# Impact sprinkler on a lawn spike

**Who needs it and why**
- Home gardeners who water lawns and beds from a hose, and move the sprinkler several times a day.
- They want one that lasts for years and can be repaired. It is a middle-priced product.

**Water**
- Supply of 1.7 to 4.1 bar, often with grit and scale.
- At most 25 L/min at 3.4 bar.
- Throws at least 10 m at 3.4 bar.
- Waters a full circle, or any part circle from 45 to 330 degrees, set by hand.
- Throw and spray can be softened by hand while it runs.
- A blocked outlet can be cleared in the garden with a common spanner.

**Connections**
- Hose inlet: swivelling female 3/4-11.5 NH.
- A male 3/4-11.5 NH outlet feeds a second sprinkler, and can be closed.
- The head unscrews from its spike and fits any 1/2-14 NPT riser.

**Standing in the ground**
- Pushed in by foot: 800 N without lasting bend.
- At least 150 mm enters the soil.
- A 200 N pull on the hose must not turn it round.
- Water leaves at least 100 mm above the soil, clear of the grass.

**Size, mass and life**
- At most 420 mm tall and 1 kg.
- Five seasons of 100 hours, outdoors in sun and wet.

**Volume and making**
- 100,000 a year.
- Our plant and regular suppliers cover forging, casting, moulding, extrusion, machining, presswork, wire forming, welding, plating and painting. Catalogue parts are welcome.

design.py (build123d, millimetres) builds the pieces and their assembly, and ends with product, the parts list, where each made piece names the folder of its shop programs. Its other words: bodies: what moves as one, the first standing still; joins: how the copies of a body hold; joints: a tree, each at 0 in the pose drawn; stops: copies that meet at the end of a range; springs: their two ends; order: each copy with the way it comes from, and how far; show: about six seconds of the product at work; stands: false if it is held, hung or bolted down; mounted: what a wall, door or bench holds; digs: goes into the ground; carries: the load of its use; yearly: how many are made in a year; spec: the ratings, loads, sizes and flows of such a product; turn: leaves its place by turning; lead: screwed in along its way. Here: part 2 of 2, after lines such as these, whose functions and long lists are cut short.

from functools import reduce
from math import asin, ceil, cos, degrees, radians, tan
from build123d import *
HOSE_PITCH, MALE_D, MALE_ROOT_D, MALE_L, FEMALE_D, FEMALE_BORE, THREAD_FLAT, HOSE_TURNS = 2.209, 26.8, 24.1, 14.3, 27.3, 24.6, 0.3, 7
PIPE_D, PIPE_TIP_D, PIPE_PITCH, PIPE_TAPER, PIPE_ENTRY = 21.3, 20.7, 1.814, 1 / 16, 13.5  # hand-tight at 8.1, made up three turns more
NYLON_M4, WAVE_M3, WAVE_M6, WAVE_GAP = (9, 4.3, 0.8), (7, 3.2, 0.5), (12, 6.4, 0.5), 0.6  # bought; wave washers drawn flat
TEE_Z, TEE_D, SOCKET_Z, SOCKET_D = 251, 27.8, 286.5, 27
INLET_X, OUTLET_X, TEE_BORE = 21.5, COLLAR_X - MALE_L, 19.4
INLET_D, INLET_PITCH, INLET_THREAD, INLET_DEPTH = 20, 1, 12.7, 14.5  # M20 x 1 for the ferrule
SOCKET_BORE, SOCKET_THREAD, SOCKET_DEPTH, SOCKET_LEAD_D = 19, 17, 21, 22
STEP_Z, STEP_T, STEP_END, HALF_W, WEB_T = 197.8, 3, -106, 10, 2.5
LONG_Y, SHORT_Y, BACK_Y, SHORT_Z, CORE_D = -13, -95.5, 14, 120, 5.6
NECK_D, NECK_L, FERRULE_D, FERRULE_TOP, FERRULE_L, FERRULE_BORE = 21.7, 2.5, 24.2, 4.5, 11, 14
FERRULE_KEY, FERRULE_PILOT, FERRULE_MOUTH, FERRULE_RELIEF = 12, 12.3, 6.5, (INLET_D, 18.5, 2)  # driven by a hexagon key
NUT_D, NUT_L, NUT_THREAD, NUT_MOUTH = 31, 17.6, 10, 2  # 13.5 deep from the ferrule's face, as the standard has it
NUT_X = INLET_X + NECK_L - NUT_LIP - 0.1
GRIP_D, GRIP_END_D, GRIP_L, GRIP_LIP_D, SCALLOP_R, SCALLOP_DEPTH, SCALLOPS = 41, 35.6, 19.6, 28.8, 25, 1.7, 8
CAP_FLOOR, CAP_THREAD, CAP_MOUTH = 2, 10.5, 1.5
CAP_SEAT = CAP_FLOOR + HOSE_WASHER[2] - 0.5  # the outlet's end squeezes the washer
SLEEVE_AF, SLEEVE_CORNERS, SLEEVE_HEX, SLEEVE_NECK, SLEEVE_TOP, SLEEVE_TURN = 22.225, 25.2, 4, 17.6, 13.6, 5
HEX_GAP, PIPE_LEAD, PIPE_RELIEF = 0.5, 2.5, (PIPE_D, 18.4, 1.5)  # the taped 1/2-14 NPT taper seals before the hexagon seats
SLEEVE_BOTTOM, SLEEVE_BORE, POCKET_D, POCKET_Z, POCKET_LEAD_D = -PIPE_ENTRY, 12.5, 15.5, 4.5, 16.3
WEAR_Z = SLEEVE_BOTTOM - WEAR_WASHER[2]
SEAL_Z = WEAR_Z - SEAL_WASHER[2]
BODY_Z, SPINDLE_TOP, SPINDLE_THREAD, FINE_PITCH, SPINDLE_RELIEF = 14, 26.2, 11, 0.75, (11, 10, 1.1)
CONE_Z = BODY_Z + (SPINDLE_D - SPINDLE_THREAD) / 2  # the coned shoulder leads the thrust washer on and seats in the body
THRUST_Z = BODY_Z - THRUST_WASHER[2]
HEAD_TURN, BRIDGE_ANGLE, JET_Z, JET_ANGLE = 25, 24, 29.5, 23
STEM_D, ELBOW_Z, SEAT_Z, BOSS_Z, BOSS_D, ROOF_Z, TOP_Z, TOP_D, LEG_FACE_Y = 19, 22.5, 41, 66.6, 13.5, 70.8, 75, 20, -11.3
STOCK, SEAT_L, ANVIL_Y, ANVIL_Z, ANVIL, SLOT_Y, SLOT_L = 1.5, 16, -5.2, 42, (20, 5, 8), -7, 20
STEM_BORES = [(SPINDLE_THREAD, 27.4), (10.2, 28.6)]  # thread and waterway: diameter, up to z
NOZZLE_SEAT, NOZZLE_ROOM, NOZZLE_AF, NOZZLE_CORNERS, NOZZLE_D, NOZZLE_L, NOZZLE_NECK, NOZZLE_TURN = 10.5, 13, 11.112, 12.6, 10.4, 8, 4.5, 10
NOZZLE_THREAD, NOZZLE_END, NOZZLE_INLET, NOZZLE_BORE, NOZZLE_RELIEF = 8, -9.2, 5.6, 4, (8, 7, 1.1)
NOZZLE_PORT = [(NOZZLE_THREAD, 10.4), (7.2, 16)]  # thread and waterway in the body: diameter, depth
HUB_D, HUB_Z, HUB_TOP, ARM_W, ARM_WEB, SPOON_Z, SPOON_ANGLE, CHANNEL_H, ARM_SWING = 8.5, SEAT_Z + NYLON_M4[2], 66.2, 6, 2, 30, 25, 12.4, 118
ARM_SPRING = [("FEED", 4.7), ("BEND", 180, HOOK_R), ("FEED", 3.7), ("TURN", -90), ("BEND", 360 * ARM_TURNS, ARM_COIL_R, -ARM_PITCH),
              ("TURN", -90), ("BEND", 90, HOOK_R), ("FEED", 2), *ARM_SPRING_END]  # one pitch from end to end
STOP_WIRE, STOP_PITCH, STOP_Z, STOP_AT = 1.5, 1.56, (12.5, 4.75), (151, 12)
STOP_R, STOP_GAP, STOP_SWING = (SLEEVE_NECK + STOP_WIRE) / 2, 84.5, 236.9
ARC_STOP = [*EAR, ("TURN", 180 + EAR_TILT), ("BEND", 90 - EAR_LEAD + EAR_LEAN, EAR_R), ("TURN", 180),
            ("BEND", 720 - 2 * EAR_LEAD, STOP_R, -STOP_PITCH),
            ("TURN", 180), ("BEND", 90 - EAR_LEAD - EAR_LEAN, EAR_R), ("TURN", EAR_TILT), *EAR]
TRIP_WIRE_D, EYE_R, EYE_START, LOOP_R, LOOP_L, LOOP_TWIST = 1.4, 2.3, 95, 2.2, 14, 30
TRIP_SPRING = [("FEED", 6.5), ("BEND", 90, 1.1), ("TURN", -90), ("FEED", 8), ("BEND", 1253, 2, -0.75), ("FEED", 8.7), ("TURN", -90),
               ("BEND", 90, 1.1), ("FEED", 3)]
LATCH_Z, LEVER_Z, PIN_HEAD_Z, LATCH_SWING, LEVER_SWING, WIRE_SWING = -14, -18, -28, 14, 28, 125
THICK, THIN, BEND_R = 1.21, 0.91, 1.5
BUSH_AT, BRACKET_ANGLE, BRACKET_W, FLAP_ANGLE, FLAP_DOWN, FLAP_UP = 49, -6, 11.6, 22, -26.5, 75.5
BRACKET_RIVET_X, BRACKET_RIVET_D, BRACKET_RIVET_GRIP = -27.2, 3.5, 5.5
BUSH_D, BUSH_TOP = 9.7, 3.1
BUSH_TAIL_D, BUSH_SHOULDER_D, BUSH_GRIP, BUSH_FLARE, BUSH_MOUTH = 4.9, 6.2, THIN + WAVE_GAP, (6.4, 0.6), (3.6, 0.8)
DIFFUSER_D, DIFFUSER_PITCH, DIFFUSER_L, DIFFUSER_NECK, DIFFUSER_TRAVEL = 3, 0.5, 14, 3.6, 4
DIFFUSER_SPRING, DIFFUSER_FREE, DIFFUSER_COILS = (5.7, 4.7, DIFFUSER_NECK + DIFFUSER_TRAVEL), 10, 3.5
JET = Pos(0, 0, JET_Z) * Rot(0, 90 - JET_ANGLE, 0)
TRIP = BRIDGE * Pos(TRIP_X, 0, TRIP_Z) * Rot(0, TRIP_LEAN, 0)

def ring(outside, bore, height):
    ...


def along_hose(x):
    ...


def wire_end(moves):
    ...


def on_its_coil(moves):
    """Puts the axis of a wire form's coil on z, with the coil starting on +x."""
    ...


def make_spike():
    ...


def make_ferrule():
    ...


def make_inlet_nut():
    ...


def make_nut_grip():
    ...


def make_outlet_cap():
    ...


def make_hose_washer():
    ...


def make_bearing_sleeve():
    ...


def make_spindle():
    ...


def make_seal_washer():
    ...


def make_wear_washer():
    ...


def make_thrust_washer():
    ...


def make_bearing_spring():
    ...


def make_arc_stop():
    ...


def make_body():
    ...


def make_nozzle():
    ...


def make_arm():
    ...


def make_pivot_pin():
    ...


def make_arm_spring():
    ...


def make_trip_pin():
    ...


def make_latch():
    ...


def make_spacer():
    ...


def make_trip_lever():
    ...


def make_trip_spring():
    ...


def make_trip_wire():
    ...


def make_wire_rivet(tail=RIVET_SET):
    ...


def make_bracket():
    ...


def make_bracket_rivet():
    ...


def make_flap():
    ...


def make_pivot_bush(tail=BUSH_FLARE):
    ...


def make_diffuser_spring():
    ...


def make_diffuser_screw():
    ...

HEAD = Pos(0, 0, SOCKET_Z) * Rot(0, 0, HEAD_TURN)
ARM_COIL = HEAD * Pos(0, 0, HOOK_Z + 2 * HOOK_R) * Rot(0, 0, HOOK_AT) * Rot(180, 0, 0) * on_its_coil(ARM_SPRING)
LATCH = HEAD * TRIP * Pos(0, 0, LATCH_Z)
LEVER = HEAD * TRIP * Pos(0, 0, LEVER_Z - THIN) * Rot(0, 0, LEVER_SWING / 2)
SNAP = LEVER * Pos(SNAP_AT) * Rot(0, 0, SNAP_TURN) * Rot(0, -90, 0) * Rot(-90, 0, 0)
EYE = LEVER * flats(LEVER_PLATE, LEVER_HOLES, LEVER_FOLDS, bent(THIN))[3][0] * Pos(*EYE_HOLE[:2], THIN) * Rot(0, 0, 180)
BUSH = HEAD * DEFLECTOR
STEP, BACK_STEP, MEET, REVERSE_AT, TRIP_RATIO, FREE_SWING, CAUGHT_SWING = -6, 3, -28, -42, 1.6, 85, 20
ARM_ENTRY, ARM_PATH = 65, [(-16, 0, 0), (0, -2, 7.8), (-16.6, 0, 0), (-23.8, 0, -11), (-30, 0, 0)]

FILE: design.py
if __name__ == "__main__":
    hose_washer, arc_stop = make_hose_washer(), make_arc_stop()
    assembly = Compound(children=[
        Location() * make_spike(),  # Spike-1
        along_hose(INLET_X) * make_ferrule(),  # Ferrule-1
        along_hose(NUT_X) * make_inlet_nut(),  # Inlet nut-1
        along_hose(NUT_X + NUT_L - GRIP_L / 2) * make_nut_grip(),  # Nut grip-1
        along_hose(INLET_X + FERRULE_TOP) * hose_washer,  # Hose washer-1
        along_hose(OUTLET_X - CAP_SEAT + CAP_FLOOR) * hose_washer,  # Hose washer-2
        along_hose(OUTLET_X - CAP_SEAT) * make_outlet_cap(),  # Outlet cap-1
        Pos(0, 0, SOCKET_Z) * Rot(0, 0, SLEEVE_TURN) * make_bearing_sleeve(),  # Bearing sleeve-1
        HEAD * make_spindle(),  # Spindle-1
        HEAD * Pos(0, 0, SEAL_Z) * make_seal_washer(),  # Seal washer-1
        HEAD * Pos(0, 0, WEAR_Z) * make_wear_washer(),  # Wear washer-1
        HEAD * Pos(0, 0, THRUST_Z) * make_thrust_washer(),  # Thrust washer-1
        HEAD * Pos(0, 0, POCKET_Z) * make_bearing_spring(),  # Bearing spring-1
        HEAD * Pos(0, 0, STOP_Z[0]) * Rot(0, 0, STOP_AT[0]) * on_its_coil(ARC_STOP) * arc_stop,  # Arc stop-1
        HEAD * Pos(0, 0, STOP_Z[1]) * Rot(0, 0, STOP_AT[1]) * Rot(180, 0, 0) * on_its_coil(ARC_STOP) * arc_stop,  # Arc stop-2
        HEAD * make_body(),  # Body-1
        HEAD * JET * Pos(0, 0, NOZZLE_SEAT) * Rot(0, 0, NOZZLE_TURN) * make_nozzle(),  # Nozzle-1
        HEAD * make_arm(),  # Arm-1
        HEAD * make_pivot_pin(),  # Pivot pin-1
        HEAD * Pos(0, 0, SEAT_Z) * ring(*NYLON_M4),  # Arm washer-1
        ARM_COIL * make_arm_spring(),  # Arm spring-1
        HEAD * TRIP * make_trip_pin(),  # Trip pin-1
        LATCH * make_latch(),  # Latch-1
        HEAD * TRIP * Pos(0, 0, LEVER_Z) * make_spacer(),  # Spacer-1
        LEVER * make_trip_lever(),  # Trip lever-1
        SNAP * make_trip_spring(),  # Trip spring-1
        EYE * Rot(0, 0, EYE_START) * Pos(0, -EYE_R, TRIP_WIRE_D / 2) * make_trip_wire(),  # Trip wire-1
        EYE * Pos(0, 0, TRIP_WIRE_D) * ring(*WAVE_M3),  # Wire wave washer-1
        EYE * make_wire_rivet(),  # Wire rivet-1
        BUSH * Pos(0, 0, -THICK) * make_bracket(),  # Bracket-1
        BUSH * Pos(BRACKET_RIVET_X, 0, SLOT_Y - LEG_FACE_Y) * make_bracket_rivet(),  # Bracket rivet-1
        BUSH * Rot(0, 0, FLAP_ANGLE) * make_flap(),  # Flap-1
        BUSH * Pos(0, 0, THIN) * ring(*WAVE_M6),  # Flap wave washer-1
        BUSH * make_pivot_bush(),  # Pivot bush-1
        BUSH * Pos(0, 0, BUSH_TOP) * make_diffuser_spring(),  # Diffuser spring-1
        BUSH * Pos(0, 0, BUSH_TOP + DIFFUSER_SPRING[2]) * make_diffuser_screw(),  # Diffuser screw-1
    ])


def made(folder, material, finish, **more):
    return {"folder": folder, "material": material, "finish": finish, **more}


def thread(male, diameter, pitch, start, end, place=Location()):
    return {"male": male, "d": diameter, "pitch": pitch, "from": point(place, start), "to": point(place, end)}


def point(place, z):
    return (place * Pos(0, 0, z)).position


def joint(name, on, moves, place, **more):
    return {"name": name, "type": "hinge", "on": on, "moves": moves, "at": place.position, "axis": place.z_axis.direction, **more}


def put(copy, place, travel):
    """A step of assembly along the z of a place."""
    return {"put": [copy], "from": place.z_axis.direction * (1 if travel > 0 else -1), "travel": abs(travel)}


def move(seconds, **joints):
    return {"move": joints, "seconds": seconds}


BRASS, STAINLESS = ("brass C360", "brass"), ("stainless steel 304", "stainless steel")
SPRING = ("stainless spring steel 301", "stainless steel")
STRIP = STAINLESS
PIECES = {
    "Spike": made("spike", "zinc", "#14523f paint", threads=[
        thread(False, PIPE_D, PIPE_PITCH, SOCKET_Z, SOCKET_Z - SOCKET_THREAD),
        thread(False, INLET_D, INLET_PITCH, 0, -INLET_THREAD, along_hose(INLET_X))]),
    "Ferrule": made("ferrule", *BRASS, threads=[thread(True, INLET_D, INLET_PITCH, -FERRULE_RELIEF[2], -FERRULE_L)]),
    "Inlet nut": made("inlet_nut", *BRASS),
    "Nut grip": made("nut_grip", "TPE", "#333335 plastic"),
    "Hose washer": {"bought": "garden hose washer 3/4 GHT", "material": "rubber EPDM", "finish": "black rubber"},
    "Outlet cap": {"bought": "ribbed garden hose cap 3/4 GHT", "material": "PP", "finish": "black plastic"},
    "Bearing sleeve": made("bearing_sleeve", *BRASS, threads=[thread(True, PIPE_D, PIPE_PITCH, HEX_GAP - PIPE_RELIEF[2], SLEEVE_BOTTOM)]),
    "Spindle": made("spindle", *BRASS, threads=[thread(True, SPINDLE_THREAD, FINE_PITCH, CONE_Z + SPINDLE_RELIEF[2], SPINDLE_TOP)]),
    "Seal washer": made("seal_washer", "rubber EPDM", "black rubber"),
    "Wear washer": made("wear_washer", "PET", "white plastic"),  # the head's brake, which a slicker plastic would weaken
    "Thrust washer": made("thrust_washer", "PET", "white plastic"),
    "Bearing spring": made("bearing_spring", *SPRING),
    "Arc stop": made("arc_stop", *SPRING),
    "Body": made("body", "brass CC754S", "brass", threads=[
        thread(False, SPINDLE_THREAD, FINE_PITCH, BODY_Z, STEM_BORES[0][1]),
        thread(False, NOZZLE_THREAD, FINE_PITCH, NOZZLE_SEAT, NOZZLE_SEAT - NOZZLE_PORT[0][1], JET)]),
    "Nozzle": made("nozzle", *BRASS, threads=[thread(True, NOZZLE_THREAD, FINE_PITCH, -NOZZLE_RELIEF[2], NOZZLE_END)]),
    "Arm": made("arm", "zinc ZA-8", "bronze"),  # darkened copper plate under clear lacquer
    "Pivot pin": made("pivot_pin", *STAINLESS),
    "Arm washer": {"bought": "NYLON M4", "finish": "black plastic"},
    "Arm spring": made("arm_spring", *SPRING, flexible=True, set=True),
    "Trip pin": made("trip_pin", *STAINLESS),
    "Latch": made("latch", *STRIP),
    "Spacer": made("spacer", *STAINLESS),
    "Trip lever": made("trip_lever", *STRIP),
    "Trip spring": made("trip_spring", *SPRING),
    "Trip wire": made("trip_wire", *SPRING),
    "Wire wave washer": {"bought": "DIN137 M3", "material": SPRING[0], "finish": SPRING[1]},
    "Wire rivet": made("wire_rivet", *STAINLESS, set=True),
    "Bracket": made("bracket", *SPRING),
    "Bracket rivet": {"bought": "RIVET 3.5x5.5", "material": STAINLESS[0], "finish": STAINLESS[1]},
    "Flap": made("flap", *STRIP),
    "Flap wave washer": {"bought": "DIN137 M6", "material": SPRING[0], "finish": SPRING[1]},
    "Pivot bush": made("pivot_bush", "brass C260", "brass", set=True,
                       threads=[thread(False, DIFFUSER_D, DIFFUSER_PITCH, BUSH_TOP - BUSH_MOUTH[1], -THICK)]),
    "Diffuser spring": made("diffuser_spring", *SPRING),
    "Diffuser screw": made("diffuser_screw", *STAINLESS, threads=[thread(True, DIFFUSER_D, DIFFUSER_PITCH, -DIFFUSER_NECK, -DIFFUSER_L)]),
}
product = {
    "name": "Impact sprinkler on a step spike",
    "yearly": 100000,
    "pieces": PIECES,
    "bodies": {
        "base": ["Spike-1", "Ferrule-1", "Hose washer-1", "Bearing sleeve-1", "Bearing spring-1"],
        "nut": ["Inlet nut-1", "Nut grip-1"],
        "cap": ["Outlet cap-1", "Hose washer-2"],
        "upper stop": ["Arc stop-1"],
        "lower stop": ["Arc stop-2"],
        "head": ["Body-1", "Spindle-1", "Seal washer-1", "Wear washer-1", "Thrust washer-1", "Nozzle-1", "Pivot pin-1",
                 "Arm washer-1", "Arm spring-1", "Trip pin-1", "Spacer-1", "Bracket-1", "Bracket rivet-1", "Pivot bush-1",
                 "Flap wave washer-1", "Diffuser spring-1"],
        "arm": ["Arm-1"],
        "latch": ["Latch-1"],
        "lever": ["Trip lever-1", "Wire rivet-1", "Wire wave washer-1", "Trip spring-1"],
        "wire": ["Trip wire-1"],
        "flap": ["Flap-1"],
        "diffuser": ["Diffuser screw-1"],
    },
    "joins": [["Nut grip-1", "Inlet nut-1", "overmould"], ["Pivot pin-1", "Body-1", "press"], ["Trip pin-1", "Body-1", "press"],
              ["Wire rivet-1", "Trip lever-1", "stake"], ["Pivot bush-1", "Bracket-1", "stake"],
              ["Spindle-1", "Body-1", "glue"], ["Ferrule-1", "Spike-1", "glue"]],  # screwed home with a sealing locker that a wrench undoes
    "joints": [
        joint("swivel", "base", "nut", along_hose(NUT_X)),
        joint("cap", "base", "cap", along_hose(OUTLET_X), type="screw", pitch=HOSE_PITCH, range=[-5.5 * 360, 0], comes_out=True),
        joint("turn", "base", "head", HEAD, after={"wire": -WIRE_SWING}, holds_by=["Wear washer-1", "Bearing sleeve-1"]),
        # The wire need only be up where a stop has to pass it
        joint("upper stop", "base", "upper stop", HEAD, range=[-STOP_GAP, STOP_SWING], after={"wire": -WIRE_SWING},
              holds_by=["Arc stop-1", "Bearing sleeve-1"]),
        joint("lower stop", "base", "lower stop", HEAD, range=[-STOP_SWING, STOP_GAP], after={"wire": -WIRE_SWING},
              holds_by=["Arc stop-2", "Bearing sleeve-1"]),
        joint("swing", "head", "arm", HEAD * Pos(0, 0, HUB_Z), range=[0, ARM_SWING]),
        joint("latch", "head", "latch", LATCH, range=[0, LATCH_SWING]),
        joint("trip", "head", "lever", LEVER, range=[-LEVER_SWING, 0]),
        joint("wire", "lever", "wire", EYE, range=[-WIRE_SWING, 0], holds_by=["Wire wave washer-1", "Trip wire-1"]),
        joint("flap", "head", "flap", BUSH, range=[FLAP_DOWN, FLAP_UP], holds_by=["Flap wave washer-1", "Flap-1"]),
        joint("diffuser", "head", "diffuser", BUSH, type="screw", pitch=DIFFUSER_PITCH, comes_out=True,
              range=[-360 * DIFFUSER_TRAVEL / DIFFUSER_PITCH, 12 * 360], holds_by=["Diffuser spring-1", "Diffuser screw-1"]),
    ],
    "stops": [{"joint": name, "at": end, "between": pair} for name, ends, pair in (
        ("swing", (0, ARM_SWING), ["Arm-1", "Body-1"]), ("latch", (0, LATCH_SWING), ["Latch-1", "Body-1"]),
        ("trip", (0, -LEVER_SWING), ["Trip lever-1", "Body-1"]), ("wire", (0, -WIRE_SWING), ["Trip wire-1", "Trip lever-1"]),
        ("upper stop", (-STOP_GAP, STOP_SWING), ["Arc stop-1", "Arc stop-2"]),
        ("lower stop", (-STOP_SWING, STOP_GAP), ["Arc stop-2", "Arc stop-1"]),
        ("flap", (FLAP_DOWN, FLAP_UP), ["Flap-1", "Bracket-1"])) for end in ends],
    "springs": [
        {"copy": "Bearing spring-1", "from": ["base", point(HEAD, POCKET_Z)], "to": ["head", point(HEAD, THRUST_Z)]},
        {"copy": "Arm spring-1", "from": ["arm", ARM_COIL.position], "to": ["head", (ARM_COIL * wire_end(ARM_SPRING)).position]},
        {"copy": "Trip spring-1", "from": ["lever", SNAP.position], "to": ["latch", (SNAP * wire_end(TRIP_SPRING)).position]},
        {"copy": "Diffuser spring-1", "from": ["head", point(BUSH, BUSH_TOP)],
         "to": ["diffuser", point(BUSH, BUSH_TOP + DIFFUSER_SPRING[2])]},
    ],
    # Rubber washers flex past threads, wire forms are sprung into place, and plain threads are screwed in
    "order": [
        {"group": "bearing", "steps": [
            {"put": ["Spindle-1"]}, put("Seal washer-1", HEAD, 50), put("Wear washer-1", HEAD, 50), put("Bearing sleeve-1", HEAD, 50),
            put("Arc stop-2", HEAD, 30), put("Arc stop-1", HEAD, 30), put("Bearing spring-1", HEAD, 30), put("Thrust washer-1", HEAD, 20)]},
        {"group": "deflector", "steps": [
            {"put": ["Bracket-1"]}, put("Flap-1", BUSH, 20), put("Flap wave washer-1", BUSH, 10), put("Pivot bush-1", BUSH, 10),
            put("Diffuser spring-1", BUSH, 10), put("Diffuser screw-1", BUSH, 20)]},
        {"group": "trip", "steps": [
            {"put": ["Trip lever-1"]}, put("Trip wire-1", EYE, 25), put("Wire wave washer-1", EYE, 20), put("Wire rivet-1", EYE, 20)]},
        {"group": "arm", "steps": [{"put": ["Arm-1"]}, put("Arm spring-1", HEAD, 30)]},
        {"group": "head", "steps": [
            {"put": ["Body-1"]}, put("Nozzle-1", HEAD * JET, 30),
            {"put": ["@arm"], "turn": {"at": HEAD.position, "axis": [0, 0, 1], "angle": ARM_ENTRY},
             "path": [Vector(leg).rotate(Axis.Z, HEAD_TURN + ARM_ENTRY) for leg in ARM_PATH]},
            put("Arm washer-1", BUSH, 30), put("Pivot pin-1", HEAD, 45),
            put("@deflector", BUSH * Rot(0, 90, 0), 60), put("Bracket rivet-1", BUSH, 20),
            put("Latch-1", LATCH, -35), put("Spacer-1", LATCH, -20), put("Trip spring-1", LATCH, -20), put("@trip", LEVER, -30),
            put("Trip pin-1", LEVER, -60),
            {**put("@bearing", HEAD, -40), "turn": {"at": HEAD.position, "axis": [0, 0, 1], "angle": -15}}]},  # ears clear of the wire
        {"group": "swivel", "steps": [{"put": ["Inlet nut-1"]}, put("Nut grip-1", along_hose(0), -25)]},  # moulded in place
        {"group": "cap", "steps": [{"put": ["Outlet cap-1"]}, put("Hose washer-2", along_hose(0), 20)]},
        {"put": ["Spike-1"]}, put("@swivel", along_hose(0), 20), put("Ferrule-1", along_hose(0), 35), put("Hose washer-1", along_hose(0), 20),
        {**put("@cap", along_hose(0), -20), "lead": HOSE_PITCH, "at": along_hose(0).position}, put("@head", HEAD, 30),
    ],
    "show": [
        move(0.8, **{"upper stop": -27, "lower stop": -222}),
        *[step for turn in range(STEP, REVERSE_AT + STEP, STEP) for step in (
            move(0.17, swing=FREE_SWING), move(0.17, swing=0), move(0.08, turn=turn, trip=min(0, TRIP_RATIO * (turn - MEET))))],
        move(0.15, trip=-LEVER_SWING, latch=LATCH_SWING),
        *[step for turn in range(REVERSE_AT + BACK_STEP, BACK_STEP, BACK_STEP) for step in (
            move(0.08, swing=CAUGHT_SWING), move(0.08, swing=0, turn=turn, trip=max(-LEVER_SWING, TRIP_RATIO * turn - 5)))],
        move(0.15, trip=0, latch=0),
    ],
    "carries": [{"on": ["Spike-1"], "newtons": 800}],
    "spec": {
        "size": [None, None, 365],
        "mates": [["Spike-1", "1/2 NPT"], ["Bearing sleeve-1", "1/2 NPT"], ["Inlet nut-1", "GHT 3/4"], ["Spike-1", "GHT 3/4"]],
        "loads": [{"on": "Spike-1", "newtons": 800, "way": [0, 0, -1], "at": [0, (LONG_Y + SHORT_Y) / 2, STEP_Z]},
                  {"on": "Ferrule-1", "newtons": 200, "way": [1, 0, 0], "at": point(along_hose(INLET_X), NECK_L)},
                  {"in": "Spike-1", "bar": 4.1}, {"in": "Outlet cap-1", "bar": 4.1}, {"in": "Body-1", "bar": 4.1}],
        "flows": [{"of": "water", "bar": 4.1, "in": point(along_hose(INLET_X), 0),
                   "out": point(HEAD * JET, NOZZLE_SEAT + NOZZLE_NECK), "bore": NOZZLE_BORE}],
    },
    "stands": False, "mounted": ["Spike-1"], "digs": ["Spike-1"],  # the soil holds it
}
